Subject: Small six-axis robot arm, 300 a year

We run assembly and machine-tending cells in other firms' plants. We own the cells, and our own fitters repair them. We need a compact floor-mounted six-axis industrial robot arm that we can keep running ourselves.

Gripper and part together weigh 3 kg, with their centre of gravity up to 80 mm ahead of the tool flange and 40 mm off its axis. Reach to the wrist centre is 642 mm. The waist must turn at least 150° each way. The first three axes must reach 150°/s and the wrist axes 360°/s, with repeatability of ±0.05 mm.

The stand has four M8 threads on a 180 mm square; we can drill it for pins. The base, with its sockets but without plugs, must fit into 300 x 400 mm. The arm may weigh 45 kg. Grippers bolt to ISO 9409-1-31.5-4-M5. They need eight inputs, eight outputs and two air lines, brought out close to the wrist, with nothing loose outside the arm before that point. Our controllers drive 200 V motors and draw about 1 kW.

Coolant splashes, so we need IP65. After a power cut the arm must hold its pose and still know it. An axis that runs away must not tear cables or break the arm's structure. Motors, worn drive parts and cables should be changed at the cell with hand tools, preferably without unbolting the arm.

We aim at 12,000 euros an arm, without controller. We assume that you have the usual machine shop, sheet metal and paint, and outside suppliers for mouldings, forgings, castings, extrusions, heat treatment, plating, rubber and wiring.

# The design

**What 3 kg at full stretch asks**

The payload's centre lies 85 + 80 = 165 mm ahead of the wrist centre. With the arm level, it loads the shoulder with 3 x 9.81 x (0.642 + 0.165) = 24 N m. The links bring this to about 90 N m (estimate). The first two wrist axes see 3 x 9.81 x 0.17 = 5 N m, plus the wrist's own weight.

At the flange, 727 mm from the shoulder, ±0.05 mm is 14 seconds of arc. One minute of backlash would already cost 0.21 mm, so every axis gets a strain wave reducer.

The upper arm is 312 mm. The forearm is 328 mm and runs 35 mm above the elbow axis: 312 + √(328² + 35²) = 642 mm.

**Where the motors and the cables go**

The cables must stay inside, so each joint that they cross needs a hole on its axis. The motors want the same place.

| Choice | Taken | Rejected | Why |
|---|---|---|---|
| Waist | motor upright beside the axis, belt, hollow reducer | motor on the axis | it would block the harness |
| Shoulder, elbow, wrist bend | reducer on one side, hollow pivot on the other | hollow reducers throughout | the shoulder would need a belt as well |
| Elbow motor | in the upper arm's web, with a belt | direct on the reducer | it would end 160 mm from the middle; the cover ends at 103 |
| Wrist bend motor | in the forearm, with a belt | direct on the reducer | 148 mm against 92 |
| Shoulder reducer | size 32 | size 25 | rated at 87 N m at 160:1, below the 90 needed |
| Housings | sand castings | milled from block | the upper arm needs 487 x 192 x 135 mm, 34 kg of aluminium |

The shoulder motor can sit on its axis. Its rear reaches through the pivot's 102 mm bore, and the harness passes beside it.

**Six drives**

| Axis | Motor and reduction | Load, N m | Rated / peak, N m | Speed | Motor rpm |
|---|---|---|---|---|---|
| J1 | 400 W, belt 24:36, 80:1 | acceleration only | 82 / 150 | 250°/s | 5,000 |
| J2 | 400 W, 160:1 | about 90 | 142 / 250 | 180°/s | 4,800 |
| J3 | 200 W, belt 1:1, 120:1 | about 35 | 52 / 100 | 250°/s | 5,000 |
| J4 | 100 W, belt 25:40, 50:1 | 5 plus wrist | 9 / 26 | 412°/s | 5,490 |
| J5 | 50 W, belt 1:1, 80:1 | 5 plus wrist | 9 / 26 | 412°/s | 5,490 |
| J6 | 50 W, 50:1 | 1.2 | 5.4 / 16 | 660°/s | 5,500 |

The motors may turn at 6,000 rpm. The stretched arm with its drive has an inertia of about 7 kg m² at the waist (estimate), so 82 N m brings it to 150°/s in 2.62 x 7 / 82 = 0.22 s.

Each reducer has its own crossed roller bearing, and it alone locates the joint. The ball bearing opposite (6824, 6813 or 6809) floats endways, and its pivot centres itself before its screws are tightened. The two bearings therefore don't fight.

Strength doesn't set the walls. One cheek's two rims, 6 x 41 mm and 66 mm from the middle, give a section modulus of about 31,000 mm³, so 90 N m causes 3 MPa, and J2's 11 kN x 102 mm in a crash 36, where A356 yields at 80 or more. The foundry sets the walls at about 5 mm.

**When an axis runs away**

J1 to J5 have polyurethane buffers just past their software limits. At 250°/s the waist carries ½ x 7 x 4.36² = 67 J. A spring tube takes this in 25 mm, at a peak of 2 x 66.5 / 0.025 = 5.3 kN. J1's lug and 12 mm pin take up about 9° each side of the rear, which leaves ±170° of travel.

J2's cheeks land on two blocks, sized for 187°/s though J2 is held to 180. They take 77 J over 8° at 102 mm radius, or 11 kN together. The shoulder reducer then sees about 640 N m against a momentary limit of 890, and the elbow's about 160 against 190. These are estimates still to be tested. They count on the controller to cut the motor before contact. If J2's still pushes with 250 N m, the blocks give about 10°, but the castings clear only 9. If J1's pushes with 150 N m, its pin needs about 26° but has only 22. So before release these buffers must be resized or the cut-off proved. J6 has no cable inside it and only a software limit.

**Pieces for 300 arms a year**

| Pieces | Material | Process | What it asks of the shape |
|---|---|---|---|
| Base, J1 deck, turret, upper arm, arm cheek, elbow block, forearm, wrist housing | A356 | sand cast, machined | 1.2° draft; faced seats |
| Arm, elbow and forearm covers | A356 | sand cast, faced | 4 mm roof, open on one side |
| Wrist nose, J2 adapter, bearing caps | 6061-T6 | turned, drilled | round registers |
| Stop housings | 6061-T6 | milled from flat bar | 3 mm inside corners |
| Pivots, tool flange, input shafts | C45 | turned; shafts also ground | concentric seats |
| Motor plates, cable and air brackets | S235 | laser cut; brackets bent | flat blanks |
| Stop sliders, J5 stop plate | S355 | laser cut | flat outlines |
| Closing plates | DC01 | laser cut | 2 mm, flat |
| Cable tubes | acetal | turned | one flange, shut in |
| Gaskets | NBR, nitrile foam | cut from sheet | flat |
| Battery board | FR4 | etched, soldered | flat |

The price aim decides for sand casting. Milling from block wastes most of the metal, and die casting needs costly tools for eleven different castings, several of which need sand cores anyway. It also decides for one arm cover and one forearm cover that each fit both sides, and for two sizes of motor plate across four belt drives.

**Keeping coolant out**

Every joint has a lip seal. Stiff, short covers sit on 1 mm rubber, squeezed to 0.8. The long arm covers and thin plates sit on 1.5 mm foam, with steel rings round the screws that stop the squeeze at 0.8 mm.

**Bought parts and wiring**

Motors come with a 24 V brake and a battery-backed 17-bit absolute encoder, so the arm holds its pose and knows it after a power cut. Three lithium cells stand on a board behind the rear plate. Reducers, bearings, belts, pulleys, seals, buffers and sockets are also bought.

There are four harnesses. The base's passes a 25 mm bore at J1 and the arm's a 16 mm bore at J4, twisting over 375 and 395 mm between ties. At J3 the arm's winds as a flat spiral. Two 4 mm air lines and the tool's signals end at a plate under the forearm. The wrist has its own short harness, which can be renewed alone.

**Building and repairing it**

The deck and waist stop go into the base, then the turret with its reducer. The J2 drive, upper arm, J3 drive, elbow block and cable cheek follow, then forearm, wrist and nose. The wrist's harness goes in before the nose; the base's and the arm's are threaded last, before the covers close.

The arm is lifted by an M8 eye bolt on top of the elbow block, because in a sling it could slip and fall on a fitter. The eye is to come with the arm (the model has only its thread yet) and may carry 140 kg. With J2 at -8°, J3 at 8°, the other axes at 0 and no gripper, the centre of gravity lies about 350 mm straight below it (estimate; the first lift must confirm it). The arm stays on the hoist until it is bolted down. The eye comes out before the arm runs, since it would strike the upper arm.

The J2 motor leaves on its 101 mm adapter through the 102 mm pivot while the arm stays on. Its brake leaves with it, so the arm is first lowered forward until it rests on its buffers and can't drop: 90 N m press them with 90 / 0.102 = 0.9 kN, against 11 in a crash. Then the harness is unplugged and drawn back. The forearm can drop likewise without the J3 motor or belt, so with the upper arm upright it is first lowered onto its pad, 25° below level. If a motor is dead, one fitter holds the wrist, with 90 / 0.642 = 140 N on the stretched arm, while another releases the brake; folded, the weight's lever shortens too, so the force stays about the same (estimate). Both ways of resting must be tried before release. Before the J4 or J5 drive is opened, the gripper comes off. The J1 motor and belt are reached only from under the foot.

**Check against the brief**

- Payload 3 kg: met on rated torque at every axis; the J2 and J3 loads are estimates. J4 and J5 have 9 - 5 = 4 N m left for the wrist, which would take 4.8 kg at the flange face; it weighs less.
- Reach 642 mm: met.
- Waist ±150°: met, ±170°.
- Speeds 150 and 360°/s: met; the slowest axes give 180 and 412. The controller holds J2 to 180°/s, or 30 x 160 = 4,800 rpm, since greased units of size 32 are usually limited to that; 187°/s would take 4,990.
- Repeatability ±0.05 mm: to be tested.
- Stand and tool flange: met, four 9 mm holes on a 180 mm square and four M5 on a 31.5 mm circle; two 6 mm pins are added at the foot.
- Base 300 x 400 mm: met, 250 x 346 with sockets.
- Mass 45 kg: not shown yet. The links add up to about 40 kg and the harnesses to about 1 (estimate), so the rating is 41 kg; it must still be weighed, with the J6 stop.
- Tool signals and air, nothing loose before the forearm: met; eight inputs, eight outputs and two lines come out 173 mm behind the wrist centre.
- 200 V: met. About 1 kW: to be tested; the motors add up to 1.2 kW, though not all work fully at once.
- IP65: to be tested.
- Pose held and known after a power cut: met by brakes and cells; J2's brake, the tightest, holds 1.3 x 160 = 208 N m against 90. How long the cells last must still be worked out.
- Runaway axis: to be tested on J1 to J5, once the buffers or the cut-off are settled; missed on J6. J6 can wind up a gripper's own cable, so before release it needs a buffered stop at the tool flange, which leaves it less than one turn in all, instead of two; the cable needs slack for that, and the stop doesn't fit in the 7 mm between nose and flange face, since they are the 40 mm register that a gripper may use. The flange must therefore grow; its new length, buffers for 660°/s and the longer lever on J4 and J5 have still to be worked out.
- Repair on the stand: missed for the J1 motor, belt and reducer, and for the base's harness, whose tie below the waist is screwed on from under the foot; the other axes' drives can be changed there, some with the arm partly dismantled. May the stand get a round hole under the foot, as wide as the bottom plate, with room below for the motor to come out? These parts could then be changed with the foot bolted down, but for the reducer, which carries the arm, the arm must be hung from its eye, with J2 and J3 at 0, before any screw is undone, and lifted off the base with it.
- 12,000 euros: not costed; served by sand castings, shared covers and shared motor plates.

Weak spots that remain:

- The elbow folds only 25° past square, because the wide forearm meets the upper arm soon after. The wrist centre stays at least 373 mm from the shoulder.
- The J4 reducer's seals and bearings take about half of its motor's torque.
- The wrist's encoder pair bends on about 15 mm radius, so it is a 2 mm thin-jacket type; its life in flexing must be tested before release.

The model doesn't yet have the J6 stop, the lifting eye or the hole in the stand.

design.py (build123d, millimetres) builds the pieces and their assembly, and ends with product, the parts list, where each made piece names the folder of its shop programs. Its other words: bodies: what moves as one, the first standing still; joins: how the copies of a body hold; joints: a tree, each at 0 in the pose drawn; couples: gears, screws, belts and cables; order: each copy with the way it comes from, and how far; show: about six seconds of the product at work; stands: false if it is held, hung or bolted down; mounted: what a wall, door or bench holds; yearly: how many are made in a year; spec: the ratings, loads, sizes and flows of such a product; drives: what moves each axis; tools: tool points with their payload; harnesses: wires and cables with their ends, holds and runs, cut to length; tolerances: datums, sizes and fits that matter, by piece. Part 1 of 4:

FILE: design.py
import math
from collections import namedtuple
from functools import cache

from build123d import *


# ---------------------------------------------------------------- axes
# Each moving link has x forward, y toward its drive side and z up when the upper arm is upright and the forearm level.
SHOULDER_HEIGHT = 366
ARM_LENGTH = 312
ELBOW_OFFSET = 35
FOREARM_LENGTH = 328
FLANGE_REACH = 85
POSE = {"J1": -84, "J2": 24, "J3": -24, "J4": 14, "J5": 16, "J6": 0}
TRAVEL = {"J1": (-170, 170), "J2": (-112.5, 112.5), "J3": (-166, 25), "J4": (-160, 160), "J5": (-120, 120), "J6": (-360, 360)}
# A buffer takes links, payload and spinning drive at full speed, unbraked, and what their weight adds; its stroke keeps the reducer under its momentary peak torque
BUFFER_GAP = 0.5  # degrees from a software limit to its buffer
Cord = namedtuple("Cord", "d bore length")  # polyurethane spring tube
J1_CORD, WRIST_CORD = Cord(20, 8.5, 65), Cord(10, 4, 24)

# ---------------------------------------------------------------- shop sizes
DRAFT = 1.2
SLOPE = math.tan(math.radians(DRAFT))
WALL, CORE_EDGE = 5, 3
COVER_WALL, COVER_DEPTH, COVER_EDGE, COVER_GRIP = 4, 14, 8, 7
GASKET, FOAM, GASKET_GAP = 1, 1.5, 0.8  # rubber and foam when free, and either squeezed
STOP_RING, RING_GRIP = {3: 5.5, 4: 7}, 0.25  # over foam, screws tighten on steel rings in the gasket
LINK_GAP = 2
LEAD_IN = 0.5
EDGE_BREAK = 0.3  # on milled edges that a hand meets; it is cut but not drawn
SPOT_FACE = 1.5
TIGHT, SMALL_TIGHT = 0.012, 0.005  # k5 journals under a bearing's inner ring: pivots, input shafts
TRACK_RELIEF = 0.05  # a seal's track is so much under size, within its h11, that the bearing passes without touching it
PLAY, WIDE_PLAY = 0.04, 0.14  # comes off a spigot's diameter, to 100 and over
PITCH = {3: 0.5, 4: 0.7, 5: 0.8, 6: 1, 8: 1.25}
CLEARANCE = {3: 3.4, 4: 4.5, 5: 5.5, 6: 6.6, 8: 9}
HEAD = {3: 5.5, 4: 7, 5: 8.5, 6: 10, 8: 13}
KEY = {3: 2.5, 4: 3, 5: 4, 6: 5, 8: 6}
TAP_RUN_OUT = 3  # pitches drilled under a blind thread
ZERO_KEY, ZERO_NOTCH = 4, 2.5  # at an axis's zero a gauge key enters a notch in each of its links

# ---------------------------------------------------------------- base
PLATE_SIDE, PLATE_HEIGHT, PLATE_CORNER = 205, 15, 6
FOOT_PITCH = 180
BARREL_D, BARREL_BORE = 192, 181
COLLAR_D, COLLAR_FOOT, COLLAR_TOP, COLLAR_BORE = 250, 135, 160, 174
BOX_WIDTH, BOX_FRONT, BOX_REAR, BOX_FOOT, BOX_TOP, BOX_CORNER = 190, 96, 198, 7, 146, 16
THROAT_WIDTH = 112  # joins barrel and box
BOX_WINDOW = (160, 108)
BOX_MIDDLE = (BOX_FOOT + BOX_TOP) / 2
SUMP_D, SUMP_DEPTH, SUMP_BORE, SUMP_CIRCLE = 196, 6, 176, 186  # recess of the bottom plate
DECK_D, DECK_THICK, DECK_CIRCLE, DECK_BORE, DECK_RING_D, DECK_RING_TOP = 204, 8, 188, 64, 134, 180
DECK_FOOT = COLLAR_TOP - DECK_THICK
# At J1 a lug and at J4 the end of a groove strikes the pin of a slider that lies between two cords in a curved channel. half: degrees of the slider
Slider = namedtuple("Slider", "radii half play cord pin pin_r")
# One cord takes J1's 67 J in 25 mm, at 5.3 kN
J1_STOP, J1_LUG, J1_LUG_R, J1_LUG_GAP = Slider((DECK_RING_D / 2, 88), 15, 0.5, J1_CORD, (12, 35), 76.5), (18, 13), 74.5, 3
STOP_HOUSING_R, STOP_HOUSING_HEIGHT = (68, 99.5), 25
J1_LUG_FOOT = COLLAR_TOP + STOP_HOUSING_HEIGHT + J1_LUG_GAP
PIN_WAY_HALF, STOP_HOUSING_HALF = 27, 73  # degrees

# ---------------------------------------------------------------- turret
TURRET_D, TURRET_FOOT, TURRET_HEAD_R = 214, 161.5, 96
LEDGE_HEIGHT, LEDGE_BLEND, LEDGE_EDGE, FLAT_HALF = 205, 20, 8, 70
TONGUE_HALF = 45
STEP_HEIGHT, STEP_HALF = 264, 29
# The cheeks land on two polyurethane blocks, which take 77 J, J2's at 187 degrees a second, in 8 degrees, at 11 kN together; the castings clear for 9
J2_BUFFER, J2_BUFFER_R, J2_BUFFER_GRIP, J2_BUFFER_BACK = (22, 40, 35), 102, 4, 19
SKIRT_CEILING = 198
FEED_PAD = (32, 14, 36)  # wide, deep, high: a riser on the drive side's flat feeds the J1 boss through it
HATCH_FACE, HATCH_HEIGHT, HATCH_SIZE, HATCH_WINDOW = -88, 275, (72, 110), (48, 86)  # sunk to clear the upper arm's web
HATCH_STOCK, HATCH_WALL = 3, 11

# ---------------------------------------------------------------- upper arm
SHOULDER_R, ARM_HALF, ELBOW_R, ARM_NOTCH = 96, 69, 79, 5
CHEEK_IN = TONGUE_HALF + LINK_GAP
CHEEK_FLOOR = CHEEK_IN + WALL
CHEEK_OUT = 88
CHEEK_RIM = 6
WEB_FOOT, WEB_RAKE = 117.5, 32  # cut back underneath to clear the turret over J2's travel and its buffers' stroke
WEB_TOP, WEB_ROUND, WEB_KEEL = 213, 25, 20
WEB_HOLLOW, WEB_FLANGE = 92, 19
ELBOW_SWING = 106  # room for the elbow block
CHEEK_PAD = 56

# ---------------------------------------------------------------- elbow block
BLOCK_REAR, BLOCK_FRONT, BLOCK_TOP, BLOCK_R, BLOCK_TAIL = -52, 88, 90, 92, -88
BLOCK_CONE = 10  # degrees; runs the square back into the round neck
NECK_D = 112
FLARE_START = 42
BULKHEAD = 7
J4_BOSS_D = 10  # the J4 motor's plate sits on two faced bosses, which stand proud of their pads
# A lug on the block runs in a track of the cable cheek; a polyurethane pad at either end takes J3's 24 J at 6.2 kN
J3_TRACK_R, J3_TRACK_DEPTH, J3_BUFFER, J3_BUFFER_R = (47.5, 74), 18, (19, 17, 21), 60
J3_LUG_AT, J3_LUG_HALF, J3_STROKE = 24.5, 30, 7.3  # degrees; the second includes a pad
# The slider's pin meets the ends of a groove in the forearm; one cord takes J4's 5.3 J in 10 degrees, at 1.2 kN
J4_STOP, J4_CHANNEL_DEPTH, J4_GROOVE = Slider((46, 56), 12, 0.3, WRIST_CORD, (5, 16), 50), 9.5, (6, 7.5)

# ---------------------------------------------------------------- forearm and wrist
FORK_R, FORK_TAPER, FORK_REAR, FORK_OUT = 50, 3.7, -204, 77
NECK_REAR = BLOCK_FRONT + 1 - FOREARM_LENGTH
NECK_LENGTH = 6
CROTCH_FRONT, CROTCH_R = -80, 62
WRIST_HALF, NOSE_D, NOSE_FOOT, NOSE_FRONT, WRIST_REAR, NOSE_BLEND = 44, 78, 42, 78, -46, 4
FORK_IN = WRIST_HALF + LINK_GAP
FORK_FLOOR = FORK_IN + WALL + 1
FORK_PAD = 53
J5_BOSS_D, J5_BOSS_DEPTH, J5_RIB = 11, 15, (6, 32)  # the J5 motor's plate sits on two faced bosses, on ribs little thicker than the wall that feeds them
WRIST_BORE, NOSE_CIRCLE = 62, 70
SERVICE_FACE, SERVICE_AT, SERVICE_SIZE, SERVICE_WINDOW = -65, (-173, -22), (56, 88), (38, 68)
# ISO 9409-1-31.5-4-M5
FLANGE_D, FLANGE_CIRCLE, FLANGE_RECESS, FLANGE_PIN, FLANGE_FLOOR = 40, 31.5, 20, 5, 4.5
DRIVE_PIN, DRIVE_PIN_AT = (4, 8), (0, -13.5)  # clocks the flange on its reducer and bears J6's torque

# ---------------------------------------------------------------- drives
# Short servomotors as they are built for robot makers, on the usual 60 and 40 flanges
# end: the thread in the shaft's end. rear: how far behind the brake the sockets open, if they face the rear
Motor = namedtuple("Motor", "watts frame pilot circle screws shaft reach end flange stator brake encoder rotor rear", defaults=[None])
MOTOR_400 = Motor(400, 60, 50, 70, 4, 14, 27, 5, 6, 56, 26, 18, 32)
MOTOR_200 = MOTOR_400._replace(watts=200, stator=38, rear=18)
MOTOR_100 = Motor(100, 40, 30, 46, 2, 8, 20, 3, 5, 50, 24, 16, 18)
MOTOR_50 = MOTOR_100._replace(watts=50, stator=38, rear=0)
MOTORS = {"J1": MOTOR_400, "J2": MOTOR_400, "J3": MOTOR_200, "J4": MOTOR_100, "J5": MOTOR_50, "J6": MOTOR_50}
SHAFT_SHOULDER = 3
SHAFT_KEYS, KEY_SUNK = {8: (3, 8), 14: (5, 14), 25: (3, 8), 38: (5, 14)}, 0.6  # DIN 6885 A, side and length by shaft; 8 mm servo shafts take a 3, the hollow shafts small ones

# Strain wave units: z = 0 is the fixed face, z = length the output face. A hollow one is of the hat type.
Bolts = namedtuple("Bolts", "circle count size")
Reducer = namedtuple("Reducer", "size ratio length pitch_d body flange flange_thick fixed output driven shaft hollow")
REDUCERS = {
    "J1": Reducer(25, 80, 34, 62, 85, 110, 22, Bolts(75, 12, 4), 110, Bolts(102, 12, 4), 38, 29),
    "J2": Reducer(32, 160, 57, 80, 113, 138, 12, Bolts(125, 12, 6), 80, Bolts(60, 10, 8), 14, 0),
    "J3": Reducer(20, 120, 38, 51, 72, 93, 10, Bolts(82, 8, 5), 48, Bolts(34, 8, 5), 14, 0),
    "J4": Reducer(17, 50, 30, 43, 60, 80, 19, Bolts(54, 12, 3), 80, Bolts(74, 12, 3), 25, 19),
    "J5": Reducer(14, 80, 25, 35, 56, 72, 7, Bolts(64, 6, 3), 32, Bolts(23, 6, 4), 8, 0),
    "J6": Reducer(17, 50, 26.5, 43, 62, 62, 23.5, Bolts(56, 10, 3), 34, Bolts(13.5, 6, 3), 8, 0),
}
OUTPUT_HUB = {"J2": 20, "J3": 14, "J5": 9, "J6": 9}
OUTPUT_BOSS = 3
PILOT = 2  # depth of a reducer's registers
# Where each fixed face lies along its axis, in the link that carries it; and each output face, in the link that it drives
FIXED = {"J1": COLLAR_TOP, "J2": 23, "J3": 68, "J4": 65, "J5": 62, "J6": 45}
OUTPUT = {j: FIXED[j] + way * REDUCERS[j].length for j, way in zip(FIXED, (1, 1, -1, 1, -1, 1))}
OUTPUT["J4"] -= FOREARM_LENGTH
CAP = {"J2": 4, "J3": 9.5, "J5": 7.5, "J6": 11}  # the adapter or bearing cap on the fixed face
ADAPTER_D, ADAPTER_BOLTS, ADAPTER_TURN = 101, Bolts(94, 4, 4), -108
HUB_WALL = {"J1": 11, "J2": 13, "J3": 8, "J4": 9, "J5": 6}
SEALS = {"J1": (110, 122, 6), "J2": (113, 127, 6), "J3": (72, 84, 5), "J4": (80, 88, 4), "J5": (56, 64, 4), "J6": (40, 62, 6),
         "J2 pivot": (120, 140, 7), "J3 pivot": (65, 75, 5), "J5 pivot": (45, 52, 4),
         "J1 input": (38, 47, 5), "J3 input": (15, 21, 3), "J4 input": (25, 32, 4), "J5 input": (10, 16, 3)}
O_RINGS = {"J1": (66, 1), "J2": (84, 1), "J3": (62, 1.5), "J4": (46, 1), "J5": (48, 1), "J6": (47, 1)}
BEARINGS = {"6824": (120, 150, 16), "6813": (65, 85, 10), "6809": (45, 58, 7), "6808": (40, 52, 7), "6805": (25, 37, 7),
            "6902": (15, 28, 7), "6800": (10, 19, 5), "688": (8, 16, 5), "685": (5, 11, 5)}
INPUT_BEARINGS = {"J3": ("6902", "688"), "J5": ("6800", "685")}  # in the cap, in the output flange
HOLLOW_BEARINGS, HOLLOW_BEARING_AT = {"J1": "6808", "J4": "6805"}, -2  # a hollow unit comes with two, each behind a seal
COLLAR_FROM, GENERATOR_FROM = 1.5, 3  # an input shaft's collar lies between these
CLIPS = {14: (12, 23, 1.3), 8: (6, 12, 0.7)}  # DIN 6799 by shaft: groove, outside, thickness
SHIM, END_FLOAT = 0.6, 0.1  # shaft and reducer are measured, and a shim of 0.1 to 1.2 goes under the small bearing to leave this float
TUBE_FLANGE, TUBE_WALL = 2, {"J1": 1.5, "J4": 1}

# The support opposite a reducer: the inner link's half width, bearing, cable bore, screws
Pivot = namedtuple("Pivot", "side bearing bore bolts")
PIVOTS = {"J2": Pivot(TONGUE_HALF, "6824", 102, Bolts(111, 6, 4)), "J3": Pivot(TONGUE_HALF, "6813", 45, Bolts(55, 4, 4)), "J5": Pivot(WRIST_HALF, "6809", 31, Bolts(38, 4, 3))}
PIVOT_SPIGOT, PIVOT_LIP, PIVOT_FLANGE, PIVOT_THREAD = 3, 1.5, 1.5, 11
# The reducer alone locates a joint: the support's outer ring floats along its seat, and the pivot finds its centre in the bearing before its screws are tightened
BEARING_FLOAT, PIVOT_FLOAT = 1.5, 0.4
# A finger on the wrist's pivot meets one of two cords in a housing; it takes J5's 3.9 J in 13 degrees, at 1.1 kN
FINGER_THICK, FINGER_HALF = 6, 11  # the second in degrees
J5_CHANNEL_R, J5_HOUSING_R, J5_HOUSING_HALF, J5_HOUSING_HEIGHT, J5_HOUSING_GRIP = 36, (27, 47), 50, 13, 8

# HTD belts: pitch, belt width, pitch line above the tips, groove width and depth, hub, flange, set screw
Belting = namedtuple("Belting", "pitch width rise groove depth hub flange screw")
HTD5, HTD3 = Belting(5, 9, 0.57, 3.2, 2.2, 7, 1, 4), Belting(3, 6, 0.38, 2, 1.3, 6, 1, 3)
Pulley = namedtuple("Pulley", "belt teeth bore")
PULLEY_24, PULLEY_36, PULLEY_25, PULLEY_40 = Pulley(HTD5, 24, 14), Pulley(HTD5, 36, 38), Pulley(HTD3, 25, 8), Pulley(HTD3, 40, 25)
Stage = namedtuple("Stage", "driver driven length centres start")  # start: where the teeth begin, behind the fixed face
STAGES = {"J1": Stage(PULLEY_24, PULLEY_36, 275, 61.8, 16), "J3": Stage(PULLEY_24, PULLEY_24, 410, 145, 17.5),
          "J4": Stage(PULLEY_25, PULLEY_40, 255, 78.4, 13), "J5": Stage(PULLEY_25, PULLEY_25, 318, 121.5, 14.5)}
MotorPlate = namedtuple("MotorPlate", "thick span screw ear")
MOTOR_PLATES = {60: MotorPlate(4, 80, 6, 7.5), 40: MotorPlate(4, 52, 4, 5.5)}
TENSION = 4  # travel in the slots
J3_MOTOR_SIDE, J4_MOTOR_SIDE = -13, -6

# ---------------------------------------------------------------- electrics
PANEL, STUD_LENGTH = 2, 10
BRACKET_THICK, BRACKET_FOOT, BRACKET_TOE, BRACKET_BEND = 3, 10.5, 6, 3
LOW_LEG, SHORT_LEG, LONG_LEG, TIE_SLOT, TIE_BRIDGE = 26, 32, 68, (6, 4), 10
AIR_LEG, AIR_JOINTS = 31, [(11, 22), (-11, 22)]  # two unions, where the air lines part in the cable cheek
BRACKET_WIDTH = {LOW_LEG: 12, SHORT_LEG: 12, LONG_LEG: 18, AIR_LEG: 38}
WRIST_BRACKET_AT = (19, 0)  # on the stop plate
CONNECTOR_PLATE = (184, 130)
POWER_AT, SIGNAL_AT, EARTH_AT, PLATE_BRACKET_AT, AIR_INLETS = (12, -29), (-38, -29), (70, -20), (46, -40), [(-70, -38), (-70, -20)]  # on the connector plate
RECEPTACLE_D, RECEPTACLE_FLANGE, RECEPTACLE_PITCH, RECEPTACLE_DEPTH = 32, 42, 33, 12
TOOL_SOCKET_AT, AIR_OUTLETS, SERVICE_BRACKET_AT = (0, 20), [(11, -7), (11, -24)], (-9, -7)  # on the service plate
TOOL_SOCKET_D, UNION_D, UNION_DEPTH = 16, 8, 12
BOARD_SIZE, BOARD_THICK, BOARD_AT, BOARD_PITCH, SPACER = (124, 56), 1.6, (0, 24), (116, 48), 10
CELL_SPOTS, CELL_PEGS, CELL_PEG_D = [(-9, 17.8 * k) for k in (-1, 0, 1)], (23.25, -6), 2.64  # AA holders


# ================================================================ sketch and feature helpers
def polar(r, degrees, centre=(0, 0)):
    return (centre[0] + r * math.cos(math.radians(degrees)), centre[1] + r * math.sin(math.radians(degrees)))


def ring(circle, count, centre=(0, 0), phase=None):
    """A bolt circle; without a phase it straddles the first axis."""
    return [polar(circle / 2, (180 / count if phase is None else phase) + 360 * k / count, centre) for k in range(count)]


def bolt_ring(bolts, centre=(0, 0)):
    return ring(bolts.circle, bolts.count, centre)


def both(*spots):
    return [(way * u, v) for u, v in spots for way in (1, -1)]


def corners(width, height, centre=(0, 0)):
    return [(centre[0] + u, centre[1] + v) for u, v in both((width / 2, height / 2), (width / 2, -height / 2))]


def point(axis, level, spot=(0, 0)):
    """A spot is (y, z) across X, (x, z) across Y and (x, y) across Z."""
    xyz = list(spot)
    xyz.insert("XYZ".index(axis[-1]), level)
    return Vector(*xyz)


def way_of(up):
    return point(up, -1 if up[0] == "-" else 1)


def on(up, level, spot=(0, 0), spin=0):
    """The place whose z points along up."""
    return Plane(point(up, level, spot), x_dir=point(up, 0, (1, 0)), z_dir=way_of(up)).location * Rot(0, 0, spin)


def across(axis, level=0):
    return {"X": Plane.YZ.offset(level), "Y": Plane.XZ.offset(-level), "Z": Plane.XY.offset(level)}[axis]


def polygon(points, rounds=None):
    """rounds: the radius of each rounded corner, by its index."""
    with BuildSketch() as outline:
        with BuildLine():
            Polyline(*points, close=True)
        make_face()
        for k, radius in (rounds or {}).items():
            fillet(outline.vertices().sort_by_distance((*points[k], 0))[0], radius)
    return outline.sketch


def discs(d, spots=((0, 0),)):
    with BuildSketch() as outline:
        with Locations(*spots):
            Circle(d / 2)
    return outline.sketch


def pads(size, radius=0, spots=((0, 0),)):
    with BuildSketch() as outline:
        with Locations(*spots):
            RectangleRounded(*size, radius) if radius else Rectangle(*size)
    return outline.sketch


def sector(radii, start, end, corner=0, inset=0, centre=(0, 0)):
    """A part of a ring between two angles; inset moves both straight ends inward."""
    arcs = []
    for r in radii:
        off = math.degrees(math.asin(inset / r))
        arcs.append([polar(r, angle, centre) for angle in (start + off, (start + end) / 2, end - off)])
    with BuildSketch() as outline:
        with BuildLine():
            for arc in arcs:
                ThreePointArc(*arc)
            for k in (0, 2):
                Line(arcs[0][k], arcs[1][k])
        make_face()
        if corner:
            fillet(outline.vertices(), corner)
    return outline.sketch


def prism(sketch, axis, start, end, taper=0, mode=Mode.ADD):
    """Extrudes a sketch along an axis; a taper narrows it toward the end."""
    way = point(axis, end - start).normalized()
    faces = [f if f.normal_at().dot(way) > 0 else -f for f in (across(axis, start) * sketch).faces()]
    return extrude(faces, abs(end - start), dir=way, taper=taper, mode=mode)


def spin(profile, at=Location(), mode=Mode.ADD):
    """Revolves (radius, height) points about the z of a place."""
    return revolve((at * (Plane.XZ * polygon(profile))).faces(), Axis.Z.located(at), mode=mode)


def steps(start, *stages):
    """(radius, height) points of diameters that follow each other; a stage is (diameter, where it ends)."""
    points = []
    for d, end in stages:
        points += [(d / 2, start), (d / 2, end)]
        start = end
    return points


def section(outside, inside=None, edge=LEAD_IN):
    """The half section of a turned piece, with a lead-in on every outer corner."""
    loop = outside + (inside or [(0, outside[0][1]), (0, outside[-1][1])])[::-1]
    loop = [Vector(p) for p, q in zip(loop, loop[1:] + loop[:1]) if p != q]
    points = []
    for a, b, c in zip(loop[-1:] + loop, loop, loop[1:] + loop[:1]):
        into, out = (b - a).normalized(), (c - b).normalized()
        size = min(edge, 0.6 * (b - a).length, 0.6 * (c - b).length)
        points += [b - into * size, b + out * size] if edge and b.X > 0 and into.cross(out).Z > 0.99 else [b]
    return [(round(p.X, 4), round(p.Y, 4)) for p in points]


def tube(outer, inner, start, end, edge=0):
    return section(steps(start, (outer, end)), steps(start, (inner, end)), edge)


# A machined feature, entered from the side "up" at "level". Kinds: bore (plain), seat (H7, with a lead-in), drill, ream, tap (blind), thread (tapped through)
Cut = namedtuple("Cut", "kind up level size depth spots", defaults=[((0, 0),)])


def cut_profile(cut):
    r, depth = cut.size / 2, cut.depth
    if cut.kind == "seat":
        return [(0, 0), (r + LEAD_IN, 0), (r, -LEAD_IN), (r, -depth), (0, -depth)]
    if cut.kind in ("tap", "ream"):
        core, floor = pilot_hole(cut)
        return [(0, 0), (r, 0), (r, -depth), (core / 2, -depth), (core / 2, -floor), (0, -floor - core / 2 * math.tan(math.radians(20)))]
    return [(0, 0), (r, 0), (r, -depth), (0, -depth)]


def pilot_hole(cut):
    """Diameter and depth of the drill that goes before a tap or reamer."""
    if cut.kind == "ream":
        return cut.size - 0.2, cut.depth + 1
    return round(cut.size - PITCH[cut.size], 1), cut.depth + TAP_RUN_OUT * PITCH[cut.size]


@cache
def turned(profile):
    with BuildPart() as piece:
        spin(list(profile))
    return piece.part


def machine(cuts):
    for cut in cuts:
        add([on(cut.up, cut.level, spot) * turned(tuple(cut_profile(cut))) for spot in cut.spots], mode=Mode.SUBTRACT)


# A notch as wide as the gauge key, open to the side "up": it runs outward from the radius "root", at an angle about a centre
Notch = namedtuple("Notch", "up level depth root length angle centre", defaults=[(0, 0)])


def notch_ends(notch):
    return [polar(notch.root + ZERO_KEY / 2 + out, notch.angle, notch.centre) for out in (notch.length, 0)]


def notch_floor(notch):
    return notch.level + (notch.depth if notch.up[0] == "-" else -notch.depth)


def cut_notches(notches):
    for notch in notches:
        with BuildSketch(mode=Mode.PRIVATE) as slot:
            SlotArc(Edge.make_line(*notch_ends(notch)), ZERO_KEY)
        prism(slot.sketch, notch.up[1], notch.level, notch_floor(notch), mode=Mode.SUBTRACT)


def rim_at(piece, axis, level):
    return [e for e in piece.edges() if all(abs((e @ t).dot(point(axis, 1)) - level) < 0.001 for t in (0, 0.3, 0.6))]


# ================================================================ sizes that follow from the drives
def tip_d(pulley):
    return round(pulley.teeth * pulley.belt.pitch / math.pi - 2 * pulley.belt.rise, 2)


def tooth_width(belt):
    return belt.width + 1


def pulley_length(belt):
    return belt.hub + tooth_width(belt) + belt.flange


def motor_face(joint):
    """Where a belt motor's flange lies along the axis: its pulley ends flush with its shaft."""
    stage, motor = STAGES[joint], MOTORS[joint]
    belt = stage.driver.belt
    if REDUCERS[joint].hollow:
        return FIXED[joint] - stage.start + belt.flange - motor.reach
    return FIXED[joint] + stage.start + tooth_width(belt) + belt.flange - motor.reach


def bearing_top(joint):
    """How far the outer face of a support bearing lies from the arm's middle."""
    pivot = PIVOTS[joint]
    return pivot.side + LINK_GAP + PIVOT_LIP + SEALS[f"{joint} pivot"][2] + BEARING_FLOAT + BEARINGS[pivot.bearing][2]


def pivot_cuts(joint, centre=(0, 0)):
    pivot = PIVOTS[joint]
    floor, wrist = PIVOT_SPIGOT - pivot.side, joint == "J5"
    return [Cut("seat", "-Y", -pivot.side, BEARINGS[pivot.bearing][0] - 1, PIVOT_SPIGOT, [centre]),
            Cut("bore", "-Y", floor, pivot.bore, PIVOT_THREAD + 8 * wrist, [centre]),
            Cut("thread", "-Y", floor, pivot.bolts.size, PIVOT_THREAD + 2 * wrist, bolt_ring(pivot.bolts, centre))]


def support_cuts(joint, centre=(0, 0), mouth=0):
    """The bearing's seat, and behind it the seal's. mouth: how far the seat runs on above the bearing."""
    (_, outer, width), (_, seal, seal_width) = BEARINGS[PIVOTS[joint].bearing], SEALS[f"{joint} pivot"]
    shoulder = width + BEARING_FLOAT - bearing_top(joint)
    return [Cut("seat", "-Y", -bearing_top(joint) - mouth, outer, mouth + width + BEARING_FLOAT, [centre]),
            Cut("seat", "-Y", shoulder, seal, seal_width, [centre]),
            Cut("bore", "-Y", shoulder + seal_width, seal - 3, PIVOT_LIP, [centre])]


def about_front(half):
    return -90 - half, -90 + half


def cord_arc(cord, channel_r):
    """Degrees that a cord takes up along the outer wall of its channel."""
    return math.degrees(cord.length / (channel_r - cord.d / 2))


def channel_half(stop):
    """A little less than slider and cord, so that the cords keep the slider in the middle."""
    return stop.half + cord_arc(stop.cord, stop.radii[1]) - 0.2


SHOULDER, ELBOW, ROLL_AXIS = (0, SHOULDER_HEIGHT), (0, ARM_LENGTH), (0, ELBOW_OFFSET)
J5_HOUSING_SCREWS = [polar(41.5, 180 + way * 30) for way in (1, -1)]
ADAPTER_SCREWS = ring(ADAPTER_BOLTS.circle, ADAPTER_BOLTS.count, phase=ADAPTER_TURN)
MOTOR_AT = {"J1": (0, STAGES["J1"].centres), "J3": (J3_MOTOR_SIDE, ARM_LENGTH - math.sqrt(STAGES["J3"].centres ** 2 - J3_MOTOR_SIDE ** 2)),
            "J4": (J4_MOTOR_SIDE, ELBOW_OFFSET - math.sqrt(STAGES["J4"].centres ** 2 - J4_MOTOR_SIDE ** 2)), "J5": (-STAGES["J5"].centres, 0)}
PLATE_SCREWS = {j: ring(MOTOR_PLATES[MOTORS[j].frame].span, 2, MOTOR_AT[j], 90 if j == "J5" else 0) for j in STAGES}
PLATE_SEAT = {j: motor_face(j) + MOTOR_PLATES[MOTORS[j].frame].thick * bool(REDUCERS[j].hollow) for j in STAGES}

# ================================================================ base
FOOT_HOLES = corners(FOOT_PITCH, FOOT_PITCH)
SUMP_SCREWS, DECK_SCREWS = ring(SUMP_CIRCLE, 6), ring(DECK_CIRCLE, 8)
CONNECTOR_SCREWS = corners(172, 119) + corners(172, 40) + [(0, 59.5), (0, -59.5)]
BASE_BRACKET_AT, BASE_EAR = polar(68, 24), (58, 68)
THROAT_BRACKET_AT, BASE_EARTH_AT, BOX_BOSS = (66, 92), (66, 56), BOX_FRONT + 16  # inside the box's front wall
EARTH_TERMINAL_AT = (BOX_REAR - 6, 36)  # on the box's far side
BASE_NOTCHES = [Notch("+Z", COLLAR_TOP, ZERO_NOTCH, DECK_D / 2 + 2, (COLLAR_D - DECK_D) / 2, 45)]
BASE_CUTS = [
    Cut("bore", "-Z", 0, SUMP_D, SUMP_DEPTH),
    Cut("tap", "-Z", SUMP_DEPTH, 3, 6, SUMP_SCREWS),
    Cut("drill", "-Z", 0, CLEARANCE[8], PLATE_HEIGHT, FOOT_HOLES),
    Cut("ream", "-Z", 0, 6, 8, both((FOOT_PITCH / 2, -70))),  # locating pins
    Cut("seat", "+Z", COLLAR_TOP, DECK_D, DECK_THICK),
    Cut("tap", "+Z", DECK_FOOT, 6, 13.5, DECK_SCREWS),
]
BASE_JIG_CUTS = [
    Cut("thread", "+Y", BOX_REAR, 4, 10, [(u, v + BOX_MIDDLE) for u, v in CONNECTOR_SCREWS]),
    Cut("thread", "-Z", BASE_EAR[0], 4, BASE_EAR[1] - BASE_EAR[0], [BASE_BRACKET_AT]),
    Cut("tap", "+Y", BOX_BOSS, 4, 8, [THROAT_BRACKET_AT, BASE_EARTH_AT]),
    Cut("tap", "+X", BOX_WIDTH / 2, 4, 8, [EARTH_TERMINAL_AT]),
]


@cache
def base_outside():
    half, fall = PLATE_SIDE / 2, PLATE_SIDE / 2 * SLOPE
    with BuildPart() as base:
        # foot plate and box fall away from the parting at x = 0
        plan = [(half, half - fall / 2), (0, half + fall / 2), (-half, half - fall / 2), (-half, fall / 2 - half), (0, -half - fall / 2), (half, fall / 2 - half)]
        prism(polygon(plan, dict.fromkeys((0, 2, 3, 5), PLATE_CORNER)), "Z", 0, PLATE_HEIGHT)
        prism(polygon([(-PLATE_SIDE, 0), (PLATE_SIDE, 0), (PLATE_SIDE, PLATE_HEIGHT - 2 * fall), (0, PLATE_HEIGHT), (-PLATE_SIDE, PLATE_HEIGHT - 2 * fall)]), "Y", -PLATE_SIDE, PLATE_SIDE, mode=Mode.INTERSECT)
        barrel = [(0, 8), (BARREL_D / 2 + 4, 8), (BARREL_D / 2 + 4, PLATE_HEIGHT - 3), (BARREL_D / 2, PLATE_HEIGHT + 2), (BARREL_D / 2, COLLAR_FOOT - 2), (COLLAR_D / 2, COLLAR_FOOT), (COLLAR_D / 2, COLLAR_TOP), (0, COLLAR_TOP)]
        revolve(Plane.XZ * polygon(barrel, {3: 5, 4: 4, 5: 1.5}), Axis.Z)
        add(connector_box())
        for way in (1, -1):
            prism(pads((50, COLLAR_FOOT - 6), 0, [(BOX_FRONT - 21, COLLAR_FOOT / 2 + 7)]), "X", 0, way * THROAT_WIDTH / 2)
    return base.part


@cache
def connector_box(inset=0):
    half = BOX_WIDTH / 2 - inset
    front, foot, top, fall = BOX_FRONT + inset, BOX_FOOT + inset, BOX_TOP - inset, half * SLOPE
    rear = BOX_REAR - 2 * inset
    with BuildPart() as box:
        prism(polygon([(half, foot + fall), (half, top - fall), (0, top), (-half, top - fall), (-half, foot + fall), (0, foot)], dict.fromkeys((0, 1, 3, 4), 3)), "Y", front - 1, rear)
        prism(polygon([(half + 0.5, rear + 1), (-half - 0.5, rear + 1), (-half - 0.5, front + fall), (0, front), (half + 0.5, front + fall)], dict.fromkeys((2, 4), BOX_CORNER - inset)), "Z", 0, COLLAR_TOP, mode=Mode.INTERSECT)
    return box.part


@cache
def base_room():
    with BuildPart() as room:
        spin([(0, 0), (SUMP_BORE / 2, 0), (SUMP_BORE / 2, 20), (BARREL_BORE / 2, 28), (BARREL_BORE / 2, COLLAR_FOOT - 10), (COLLAR_BORE / 2, COLLAR_FOOT - 2), (COLLAR_BORE / 2, COLLAR_TOP), (0, COLLAR_TOP)])
        add(connector_box(WALL))
        prism(pads((THROAT_WIDTH - 2 * WALL, 112), 5, [(0, PLATE_HEIGHT + 57)]), "Y", 40, BOX_FRONT + 20)
        prism(pads(BOX_WINDOW, 6, [(0, BOX_MIDDLE)]), "Y", BOX_REAR - 20, BOX_REAR)
        prism(pads((44, 20), 8, [(BASE_BRACKET_AT[0] + 13, BASE_BRACKET_AT[1])]), "Z", *BASE_EAR, mode=Mode.SUBTRACT)
        prism(discs(16, [THROAT_BRACKET_AT, BASE_EARTH_AT]), "Y", BOX_FRONT, BOX_BOSS, DRAFT, Mode.SUBTRACT)
    return room.part


@cache
def make_base():
    with BuildPart() as base:
        add(base_outside())
        add(base_room(), mode=Mode.SUBTRACT)
        machine(BASE_CUTS + BASE_JIG_CUTS)
        cut_notches(BASE_NOTCHES)
    return base.part


DECK_CUTS = [
    Cut("seat", "+Z", DECK_RING_TOP, SEALS["J1"][1], SEALS["J1"][2]),
    Cut("bore", "+Z", DECK_RING_TOP - SEALS["J1"][2], REDUCERS["J1"].flange + 4, 10),
    Cut("seat", "+Z", COLLAR_TOP + 4, REDUCERS["J1"].body, 4),
    Cut("bore", "+Z", COLLAR_TOP, DECK_BORE, DECK_THICK),
    Cut("drill", "+Z", COLLAR_TOP, CLEARANCE[4], DECK_THICK, bolt_ring(REDUCERS["J1"].fixed)),
    Cut("drill", "+Z", COLLAR_TOP, CLEARANCE[6], DECK_THICK, DECK_SCREWS),
    Cut("tap", "-Z", PLATE_SEAT["J1"], 6, 12, PLATE_SCREWS["J1"]),
]
DECK_POST_D = 18


@cache
def make_j1_deck():
    with BuildPart() as deck:
        spin(section(steps(DECK_FOOT, (DECK_D - WIDE_PLAY, COLLAR_TOP)), edge=0))
        chamfer(rim_at(deck, "Z", DECK_FOOT), LEAD_IN)
        prism(discs(DECK_RING_D), "Z", COLLAR_TOP, DECK_RING_TOP)  # turned outside, where the stop's slider runs
        prism(discs(DECK_POST_D, PLATE_SCREWS["J1"]), "Z", DECK_FOOT, PLATE_SEAT["J1"], DRAFT)
        machine(DECK_CUTS)
    return deck.part


STOP_HOUSING_SCREWS = [spot for spot in DECK_SCREWS if spot[1] < 0]
SLIDER_PLAY, CHANNEL_CORNER = 0.5, 3
SLIDER_SKIM = 0.3  # a slider is cut from plate as thick as its cord, and faced so much thinner
STOP_HOUSING_CUTS = [Cut("drill", "-Z", 0, CLEARANCE[6], STOP_HOUSING_HEIGHT, STOP_HOUSING_SCREWS)]
# outer radius, half angle and height of the slider's channel and of the pin's way; the deck and its seal ring close the channel
STOP_HOUSING_ROOMS = [(J1_STOP.radii[1], channel_half(J1_STOP), J1_CORD.d + SLIDER_PLAY), (J1_STOP.pin_r + J1_STOP.pin[0] / 2 + SLIDER_PLAY, PIN_WAY_HALF, STOP_HOUSING_HEIGHT)]


@cache
def make_j1_stop_housing():
    with BuildPart() as housing:
        prism(sector(STOP_HOUSING_R, *about_front(STOP_HOUSING_HALF)), "Z", 0, STOP_HOUSING_HEIGHT)
        for r, half, height in STOP_HOUSING_ROOMS:
            prism(sector((STOP_HOUSING_R[0] - 2 * CHANNEL_CORNER, r), *about_front(half), CHANNEL_CORNER), "Z", 0, height, mode=Mode.SUBTRACT)
        machine(STOP_HOUSING_CUTS)
    return housing.part


# ================================================================ turret
J2_SEAT = FIXED["J2"]
HATCH_SCREWS = corners(60, 98) + both((30, 0))
TURRET_EARTH_AT, TURRET_EAR = (0, HATCH_HEIGHT + HATCH_WINDOW[1] / 2 - 8), (HATCH_FACE + 8, HATCH_FACE + 17)
TURRET_NOTCHES = [Notch("-Z", TURRET_FOOT, ZERO_NOTCH, TURRET_D / 2 - WALL - 2, WALL + 2, BASE_NOTCHES[0].angle + 90),
                  Notch("-Y", -TONGUE_HALF, ZERO_KEY, SHOULDER_R - ZERO_NOTCH - 1, 4, 150, SHOULDER)]
TURRET_CUTS = [
    Cut("seat", "-Z", OUTPUT["J1"] - 3, REDUCERS["J1"].output, 3),
    Cut("bore", "-Z", OUTPUT["J1"], REDUCERS["J1"].shaft + 10, TUBE_FLANGE),
    Cut("bore", "-Z", OUTPUT["J1"] + TUBE_FLANGE, REDUCERS["J1"].hollow - 0.8, HUB_WALL["J1"] - TUBE_FLANGE),
    Cut("thread", "-Z", OUTPUT["J1"], 4, HUB_WALL["J1"], bolt_ring(REDUCERS["J1"].driven)),
    Cut("seat", "+Y", TONGUE_HALF, REDUCERS["J2"].flange, TONGUE_HALF - J2_SEAT, [SHOULDER]),
    Cut("bore", "+Y", J2_SEAT, REDUCERS["J2"].body, HUB_WALL["J2"], [SHOULDER]),
    Cut("thread", "+Y", J2_SEAT, 6, HUB_WALL["J2"], bolt_ring(REDUCERS["J2"].fixed, SHOULDER)),
    *pivot_cuts("J2", SHOULDER),
    Cut("tap", "-X", HATCH_FACE, 3, 6, [(u, v + HATCH_HEIGHT) for u, v in HATCH_SCREWS]),
    Cut("thread", "-X", TURRET_EAR[0], 4, TURRET_EAR[1] - TURRET_EAR[0], [TURRET_EARTH_AT]),
]


def buffer_seat(way, y=0, out=J2_BUFFER_R):
    """A place on the sloping end of a step, at the front or the rear; its z points at the cheek that lands there."""
    return Pos(0, 0, SHOULDER_HEIGHT) * Rot(0, way * (TRAVEL["J2"][1] + BUFFER_GAP), 0) * on("-X" if way > 0 else "+X", way * (ARM_HALF + J2_BUFFER[2] + 1), (y, out))


STEP_FROM = FLAT_HALF + 3  # where the steps' draft begins
BUFFER_SEATS = [buffer_seat(way, side * STEP_FROM) * Rot(0, side * DRAFT, 0) * Pos(-side * (J2_BUFFER[0] / 2 + 3.5), 0) for way in (1, -1) for side in (1, -1)]
BUFFER_THREAD, STEP_WALL = Cut("thread", "+Z", 0, 4, 9), 8


def above_step(wall=0, seat_wall=0):
    """Side view of what lies over a step, whose ends back the buffers; with walls, of what lies over the room inside it."""
    start = J2_BUFFER_R - J2_BUFFER[1] / 2 - 5 - wall
    back, near, far = (tuple((buffer_seat(1, out=out) * Pos(0, 0, up)).position)[::2] for out, up in ((start, J2_BUFFER_BACK - wall), (start, -seat_wall), (130 if wall else 165, -seat_wall)))
    half = [(STEP_HALF - wall / 2, STEP_HEIGHT - wall), back, near, far, *([(far[0], 0), (TURRET_D, 0), (TURRET_D, 500)] if wall else [(far[0], 500)])]
    rounds = {0: 10 - wall, 1: 3, 2: 3 + wall}
    return polygon(half + [(-x, z) for x, z in half[::-1]], rounds | {-1 - k: r for k, r in rounds.items()})


def hatch_recess(face, foot_fall):
    foot, top, rear = HATCH_HEIGHT - HATCH_SIZE[1] / 2, HATCH_HEIGHT + HATCH_SIZE[1] / 2, -TURRET_D / 2 - 3
    return polygon([(face, foot), (face, top), (rear, top + face - rear), (rear, foot - foot_fall)])


@cache
def turret_outside():
    r = TURRET_D / 2
    with BuildPart() as turret:
        prism(discs(TURRET_D), "Z", TURRET_FOOT, SHOULDER_HEIGHT + 5)
        for way in (1, -1):
            recess = [(way * FLAT_HALF, 500), (way * FLAT_HALF, LEDGE_HEIGHT), (way * (r + 10), LEDGE_HEIGHT - 1.5), (way * (r + 10), 500)]
            prism(polygon(recess, {1: LEDGE_BLEND}), "X", -r - 1, r + 1, mode=Mode.SUBTRACT)
        fillet([e for e in turret.edges() if abs(math.hypot((e @ 0.5).X, (e @ 0.5).Y) - r) < 0.01 and abs((e @ 0.5).Y) > FLAT_HALF - 1 and TURRET_FOOT + 1 < (e @ 0.5).Z < SHOULDER_HEIGHT], LEDGE_EDGE)
        prism(polygon([(-r, SHOULDER_HEIGHT - r * SLOPE), (0, SHOULDER_HEIGHT), (r, SHOULDER_HEIGHT - r * SLOPE), (r, 500), (-r, 500)]), "X", -r - 1, r + 1, mode=Mode.SUBTRACT)
        rim = TURRET_HEAD_R - (TONGUE_HALF + 5) * SLOPE
        spin([(0, -TONGUE_HALF - 5), (rim, -TONGUE_HALF - 5), (TURRET_HEAD_R, 0), (rim, TONGUE_HALF + 5), (0, TONGUE_HALF + 5)], on("+Y", 0, SHOULDER, 90))
        for way in (1, -1):
            prism(above_step(), "Y", way * STEP_FROM, way * TONGUE_HALF, DRAFT, Mode.SUBTRACT)
            prism(hatch_recess(HATCH_FACE - HATCH_STOCK, 10), "Y", way * CHEEK_IN, 0, DRAFT, Mode.SUBTRACT)
    return turret.part


@cache
def turret_room():
    r, flat, floor = TURRET_D / 2 - WALL, FLAT_HALF - WALL, OUTPUT["J1"] + HUB_WALL["J1"]
    with BuildPart() as room:
        prism(discs(2 * r), "Z", floor, SHOULDER_HEIGHT - WALL - 1)
        prism(discs(2 * (TURRET_HEAD_R - WALL - 0.5), [SHOULDER]), "Y", -TONGUE_HALF, TONGUE_HALF)
        prism(pads((TURRET_D, 2 * flat)), "Z", 0, 500, mode=Mode.INTERSECT)
        fillet(rim_at(room, "Z", floor), CORE_EDGE)
        for way in (1, -1):
            prism(above_step(WALL + 1, STEP_WALL), "Y", way * (TONGUE_HALF - WALL - 1), way * FLAT_HALF, mode=Mode.SUBTRACT)
        prism(pads((FEED_PAD[0], 2 * FEED_PAD[1]), CORE_EDGE, [(0, flat)]), "Z", floor, floor + FEED_PAD[2], mode=Mode.SUBTRACT)
        # bosses for the J2 drive, the pivot and the hatch
        prism(discs(REDUCERS["J2"].flange + 16, [SHOULDER]), "Y", TONGUE_HALF, J2_SEAT - HUB_WALL["J2"], DRAFT, Mode.SUBTRACT)
        prism(discs(PIVOTS["J2"].bolts.circle + 18, [SHOULDER]), "Y", -TONGUE_HALF, PIVOT_SPIGOT + PIVOT_THREAD - TONGUE_HALF, DRAFT, Mode.SUBTRACT)
        prism(hatch_recess(HATCH_FACE + HATCH_WALL, 60), "Y", -TONGUE_HALF, TONGUE_HALF, mode=Mode.SUBTRACT)
        prism(pads(HATCH_WINDOW, 8, [(0, HATCH_HEIGHT)]), "X", -TURRET_D / 2 - 1, HATCH_FACE + 15)
        prism(pads((16, 30), 7, [(0, TURRET_EARTH_AT[1] + 8)]), "X", *TURRET_EAR, mode=Mode.SUBTRACT)
    return room.part


@cache
def skirt_room():
    with BuildPart() as room:
        prism(discs(TURRET_D - 2 * WALL), "Z", TURRET_FOOT, SKIRT_CEILING)
        fillet(rim_at(room, "Z", SKIRT_CEILING), 5)
        prism(discs(REDUCERS["J1"].output + 14), "Z", SKIRT_CEILING, OUTPUT["J1"] - 3, DRAFT, Mode.SUBTRACT)
        prism(pads(J1_LUG, 2, [(-J1_LUG_R, 0)]), "Z", J1_LUG_FOOT, SKIRT_CEILING, mode=Mode.SUBTRACT)  # stop lug
    return room.part


@cache
def make_turret():
    with BuildPart() as turret:
        add(turret_outside())
        add([turret_room(), skirt_room()], mode=Mode.SUBTRACT)
        prism(pads((TURRET_D, HATCH_SIZE[1] + 2), 0, [(0, HATCH_HEIGHT)]), "X", HATCH_FACE, -TURRET_D, mode=Mode.SUBTRACT)
        machine(TURRET_CUTS)
        add([seat * turned(tuple(cut_profile(BUFFER_THREAD))) for seat in BUFFER_SEATS], mode=Mode.SUBTRACT)
        cut_notches(TURRET_NOTCHES)
    return turret.part


# ================================================================ upper arm
ARM_COVER_SCREWS = both(polar(SHOULDER_R - 8, -60), (ARM_HALF - 8, 90), (ARM_HALF - 8, 240), polar(ELBOW_R - 8, 60, ELBOW))
WEB_SCREWS, WEB_DOWELS = both((54, 171), (54, 199)), both((54, 185))
CHEEK_BRACKETS, CHEEK_EARTHS = {"arm foot": (-28, 135), "air": (22, 211), "arm head": (8, 248)}, {"arm foot": (28, 122), "arm head": (-34, 228)}
CHEEK_EARTH_TURNS = {"arm foot": 90, "arm head": -70}
CHEEK_BOSSES = [*CHEEK_BRACKETS.values(), *CHEEK_EARTHS.values()]
CHEEK_WINDOW_AT, CHEEK_WINDOW_D = (10, 171), 50  # in line with the sockets of the J3 motor
J3_SEAT = FIXED["J3"] - REDUCERS["J3"].flange_thick
HUB_BORE = REDUCERS["J2"].body + 6
J3_RING_D, J3_RING_TOP = BEARINGS[PIVOTS["J3"].bearing][1] + 14, CHEEK_FLOOR + J3_TRACK_DEPTH
UPPER_ARM_CUTS = [
    Cut("seat", "-Y", CHEEK_IN, SEALS["J2"][1], SEALS["J2"][2]),
    Cut("bore", "-Y", CHEEK_IN + SEALS["J2"][2], HUB_BORE, OUTPUT["J2"] - PILOT - CHEEK_IN - SEALS["J2"][2]),
    Cut("seat", "-Y", OUTPUT["J2"] - PILOT, REDUCERS["J2"].output, PILOT),
    Cut("tap", "-Y", -CHEEK_IN, 6, 13, WEB_SCREWS),
    Cut("ream", "-Y", -CHEEK_IN, 6, 9, WEB_DOWELS),
    Cut("drill", "+Y", CHEEK_OUT, CLEARANCE[8], CHEEK_OUT - OUTPUT["J2"], bolt_ring(REDUCERS["J2"].driven)),
    Cut("seat", "+Y", J3_SEAT, REDUCERS["J3"].body, J3_SEAT - CHEEK_IN, [ELBOW]),
    Cut("thread", "+Y", J3_SEAT, 5, J3_SEAT - CHEEK_IN, bolt_ring(REDUCERS["J3"].fixed, ELBOW)),
    Cut("tap", "+Y", PLATE_SEAT["J3"], 6, 12, PLATE_SCREWS["J3"]),
    Cut("tap", "+Y", CHEEK_OUT, 4, 10, ARM_COVER_SCREWS),
]
ARM_CHEEK_CUTS = [
    *support_cuts("J2"),
    *support_cuts("J3", ELBOW, J3_RING_TOP - bearing_top("J3")),
    Cut("bore", "-Y", -CHEEK_PAD - SPOT_FACE, HEAD[6] + 1, SPOT_FACE, WEB_SCREWS),
    Cut("drill", "-Y", -CHEEK_PAD, CLEARANCE[6], CHEEK_PAD - CHEEK_IN, WEB_SCREWS),
    Cut("ream", "-Y", -CHEEK_PAD - SPOT_FACE, 6.05, CHEEK_PAD - CHEEK_IN + 2 * SPOT_FACE, WEB_DOWELS),  # oversize reamer: the cheek slips over the dowels
    Cut("thread", "-Y", -CHEEK_PAD, 4, CHEEK_PAD - CHEEK_IN, CHEEK_BOSSES),
    Cut("tap", "-Y", -CHEEK_OUT, 4, 10, ARM_COVER_SCREWS),
]
J3_TRACK_ENDS = [J3_LUG_AT - limit + way * (J3_LUG_HALF + BUFFER_GAP) for limit, way in zip(TRAVEL["J3"][::-1], (-1, 1))]
ARM_CHEEK_NOTCHES = [TURRET_NOTCHES[1]._replace(up="+Y", level=-CHEEK_IN, centre=(0, 0)), Notch("+Y", -CHEEK_IN, ZERO_KEY, ELBOW_R - ZERO_NOTCH, 3, -20, ELBOW)]

def arm_outline(inset=0):
    with BuildSketch() as outline:
        Circle(SHOULDER_R - inset)
        with Locations(ELBOW):
            Circle(ELBOW_R - inset)
        Rectangle(2 * (ARM_HALF - inset), ARM_LENGTH, align=(Align.CENTER, Align.MIN))
        fillet([v for v in outline.vertices() if abs(abs(v.X) - ARM_HALF + inset) < 0.001], ARM_NOTCH + inset)
    return outline.sketch


def web_outline(inset=0):
    half, rake = ARM_HALF - 0.5 - inset, math.radians(WEB_RAKE)
    foot = WEB_FOOT + inset / math.cos(rake)
    front, rear = (foot + abs(x - J3_MOTOR_SIDE) * math.tan(rake) for x in (half, -half))
    with BuildSketch() as outline:
        add(polygon([(J3_MOTOR_SIDE, foot), (half, front), (half, WEB_TOP - inset), (-half, WEB_TOP - inset), (-half, rear)], {0: WEB_KEEL - inset, 1: 5, 2: WEB_ROUND - inset, 3: WEB_ROUND - inset, 4: 5}))
        add(discs(2 * (ELBOW_SWING + inset), [ELBOW]), mode=Mode.SUBTRACT)
    return outline.sketch


@cache
def cheek_room(way):
    with BuildPart() as room:
        prism(arm_outline(CHEEK_RIM), "Y", way * CHEEK_OUT, way * CHEEK_FLOOR, DRAFT)
        fillet(rim_at(room, "Y", way * CHEEK_FLOOR), 3)
        prism(discs(12, ARM_COVER_SCREWS), "Y", way * CHEEK_IN, way * CHEEK_OUT, DRAFT, Mode.SUBTRACT)
    return room.part


@cache
def web_room():
    with BuildPart() as room:
        prism(web_outline(WALL + 1), "Y", -CHEEK_IN, CHEEK_IN)
        prism(pads((WEB_HOLLOW, 2 * ARM_LENGTH), 0, both((WEB_HOLLOW, 0))), "Y", -CHEEK_IN, WEB_FLANGE - CHEEK_IN, mode=Mode.SUBTRACT)  # for the cheek's screws and dowels
        prism(motor_window(), "Y", CHEEK_IN, CHEEK_OUT)
    return room.part


def motor_window():
    return pads((MOTOR_200.frame + 4,) * 2, 18, [MOTOR_AT["J3"]])


J3_BOSS_D, MOTOR_BOSS_D = REDUCERS["J3"].flange + 4, 18


@cache
def upper_arm_outside():
    with BuildPart() as arm:
        prism(arm_outline(), "Y", CHEEK_IN, CHEEK_OUT, DRAFT)
        add(cheek_room(1), mode=Mode.SUBTRACT)
        hub = HUB_BORE / 2 + 6
        spin([(0, CHEEK_IN + 1), (hub + 14, CHEEK_IN + 1), (hub + 1, CHEEK_IN + 18), (hub, CHEEK_OUT), (0, CHEEK_OUT)], on("+Y", 0))
        prism(discs(J3_BOSS_D, [ELBOW]), "Y", CHEEK_IN + 1, J3_SEAT, DRAFT)
        prism(discs(MOTOR_BOSS_D, PLATE_SCREWS["J3"]), "Y", CHEEK_IN + 1, PLATE_SEAT["J3"], DRAFT)
        prism(pads((12, 14), 0, [(9 - ARM_HALF, MOTOR_AT["J3"][1])]), "Y", CHEEK_IN + 1, PLATE_SEAT["J3"] - 3, DRAFT)  # ties the rear boss to the rim
        prism(polygon([(-3, CHEEK_IN + 1), (3, CHEEK_IN + 1), (2, CHEEK_OUT - 16), (-2, CHEEK_OUT - 16)]), "Z", hub - 3, MOTOR_AT["J3"][1] - 25)  # rib
        prism(web_outline(), "Y", CHEEK_IN, -CHEEK_IN, DRAFT)
    return arm.part


@cache
def make_upper_arm():
    with BuildPart() as arm:
        add(upper_arm_outside())
        add(web_room(), mode=Mode.SUBTRACT)
        machine(UPPER_ARM_CUTS)
    return arm.part


TRACK_TIE, TRACK_TIES = (14, 36), both((ARM_HALF - 8, 258))
WEB_PAD, WEB_PADS = (22, 56), both((ARM_HALF - 14, WEB_DOWELS[0][1]))
# Low ribs feed the web's pads from the ties, and the two lower bosses from the J2 bearing's ring; each is x, from and to
FEED_RIB_WIDTH, FEED_RIB_TOP, FEED_RIB_FOOT = 16, CHEEK_PAD - 0.5, 80
FEED_RIBS = [(x, z, TRACK_TIES[0][1]) for x, z in WEB_PADS] + [(x, FEED_RIB_FOOT, z) for x, z in (CHEEK_BRACKETS["arm foot"], CHEEK_EARTHS["arm foot"])]


@cache
def arm_cheek_outside():
    with BuildPart() as cheek:
        prism(arm_outline(), "Y", -CHEEK_IN, -CHEEK_OUT, DRAFT)
        add(cheek_room(-1), mode=Mode.SUBTRACT)
        prism(discs(2 * (SHOULDER_R - 4)), "Y", -CHEEK_IN - 1, -bearing_top("J2"), DRAFT)
        prism(pads((2 * (ARM_HALF - 3), 30), 0, [(0, 61)]), "Y", -CHEEK_IN - 1, -bearing_top("J2"), DRAFT)
        prism(discs(J3_RING_D, [ELBOW]), "Y", -CHEEK_IN - 1, -J3_RING_TOP, DRAFT)
        prism(sector((J3_TRACK_R[0] - 4, ELBOW_R - 1), J3_TRACK_ENDS[0] - 10, J3_TRACK_ENDS[1] + 10, centre=ELBOW), "Y", -CHEEK_IN - 1, -J3_RING_TOP, DRAFT)
        prism(pads(TRACK_TIE, 5, TRACK_TIES), "Y", -CHEEK_IN - 1, -CHEEK_OUT, DRAFT)  # ties the track's ends to the rim, and feeds them from its top
        prism(pads(WEB_PAD, 5, WEB_PADS), "Y", -CHEEK_IN - 1, -CHEEK_PAD - SPOT_FACE, DRAFT)
        prism(discs(20, CHEEK_BOSSES), "Y", -CHEEK_IN - 1, -CHEEK_PAD, DRAFT)
        for x, start, end in FEED_RIBS:
            prism(pads((FEED_RIB_WIDTH, end - start), 0, [(x, (start + end) / 2)]), "Y", -CHEEK_IN - 1, -FEED_RIB_TOP, DRAFT)
        prism(discs(CHEEK_WINDOW_D, [CHEEK_WINDOW_AT]), "Y", -CHEEK_PAD - SPOT_FACE, -CHEEK_IN, 3, Mode.SUBTRACT)
    return cheek.part


@cache
def make_arm_cheek():
    with BuildPart() as cheek:
        add(arm_cheek_outside())
        prism(sector(J3_TRACK_R, *J3_TRACK_ENDS, CHANNEL_CORNER, centre=ELBOW), "Y", -CHEEK_IN, -CHEEK_IN - J3_TRACK_DEPTH, mode=Mode.SUBTRACT)
        machine(ARM_CHEEK_CUTS)
        cut_notches(ARM_CHEEK_NOTCHES)
    return cheek.part


def cover_cuts(size, spots, height=COVER_DEPTH):
    return [Cut("bore", "+Z", height, HEAD[size] + 1, height - COVER_GRIP, spots), Cut("drill", "-Z", 0, CLEARANCE[size], COVER_GRIP, spots)]


def cover_room(outline, inset, boss, spots):
    with BuildPart() as room:
        prism(outline(inset), "Z", 0, COVER_DEPTH - COVER_WALL, 2)
        fillet(rim_at(room, "Z", COVER_DEPTH - COVER_WALL), COVER_EDGE - COVER_WALL)
        prism(discs(boss, spots), "Z", COVER_DEPTH, 0, 2, Mode.SUBTRACT)
    return room.part


ARM_COVER_CUTS = cover_cuts(4, ARM_COVER_SCREWS)


@cache
def arm_cover_room():
    return cover_room(arm_outline, CHEEK_RIM, 15, ARM_COVER_SCREWS)


@cache
def arm_cover_shell():
    with BuildPart() as cover:
        prism(arm_outline(1), "Z", 0, COVER_DEPTH, 2)
        fillet(rim_at(cover, "Z", COVER_DEPTH), COVER_EDGE)
        add(arm_cover_room(), mode=Mode.SUBTRACT)
    return cover.part


@cache
def make_arm_cover():
    with BuildPart() as cover:
        add(arm_cover_shell())
        machine(ARM_COVER_CUTS)  # sunk screws
    return cover.part


# ================================================================ elbow block
ELBOW_COVER_SCREWS = both((34, 76), (34, -63))
J3_INSIDE = OUTPUT["J3"] - HUB_WALL["J3"]
J4_INSIDE = FIXED["J4"] - BULKHEAD
J4_SCREWS = bolt_ring(REDUCERS["J4"].fixed, ROLL_AXIS)[1:-2]  # the J3 hub stands behind the other three
J4_TRACK_R, J4_TRACK_WIDTH = 20.5, 20  # milled for their heads
J4_TRACK = [polar(J4_TRACK_R, angle, ROLL_AXIS) for angle in (45, 165, 285)]
J4_CHANNEL = about_front(channel_half(J4_STOP))
ELBOW_EARTH_AT, ELBOW_EAR = (-32, -4), (BLOCK_REAR + 6, BLOCK_REAR + 15)
LIFT_EYE_AT, LIFT_EYE_SEAT = (64, 0), 22  # an M8 eye bolt, in the solid metal over the J4 reducer's seat; the arm hangs level from it with J2 at -8 and J3 at 8 degrees
ELBOW_BLOCK_NOTCHES = [ARM_CHEEK_NOTCHES[1]._replace(up="-Y", level=-TONGUE_HALF, depth=2, length=BLOCK_R - ELBOW_R + 3, centre=(0, 0)),
                       Notch("+X", BLOCK_FRONT, ZERO_KEY, NECK_D / 2 - ZERO_NOTCH, 5, 90, ROLL_AXIS)]
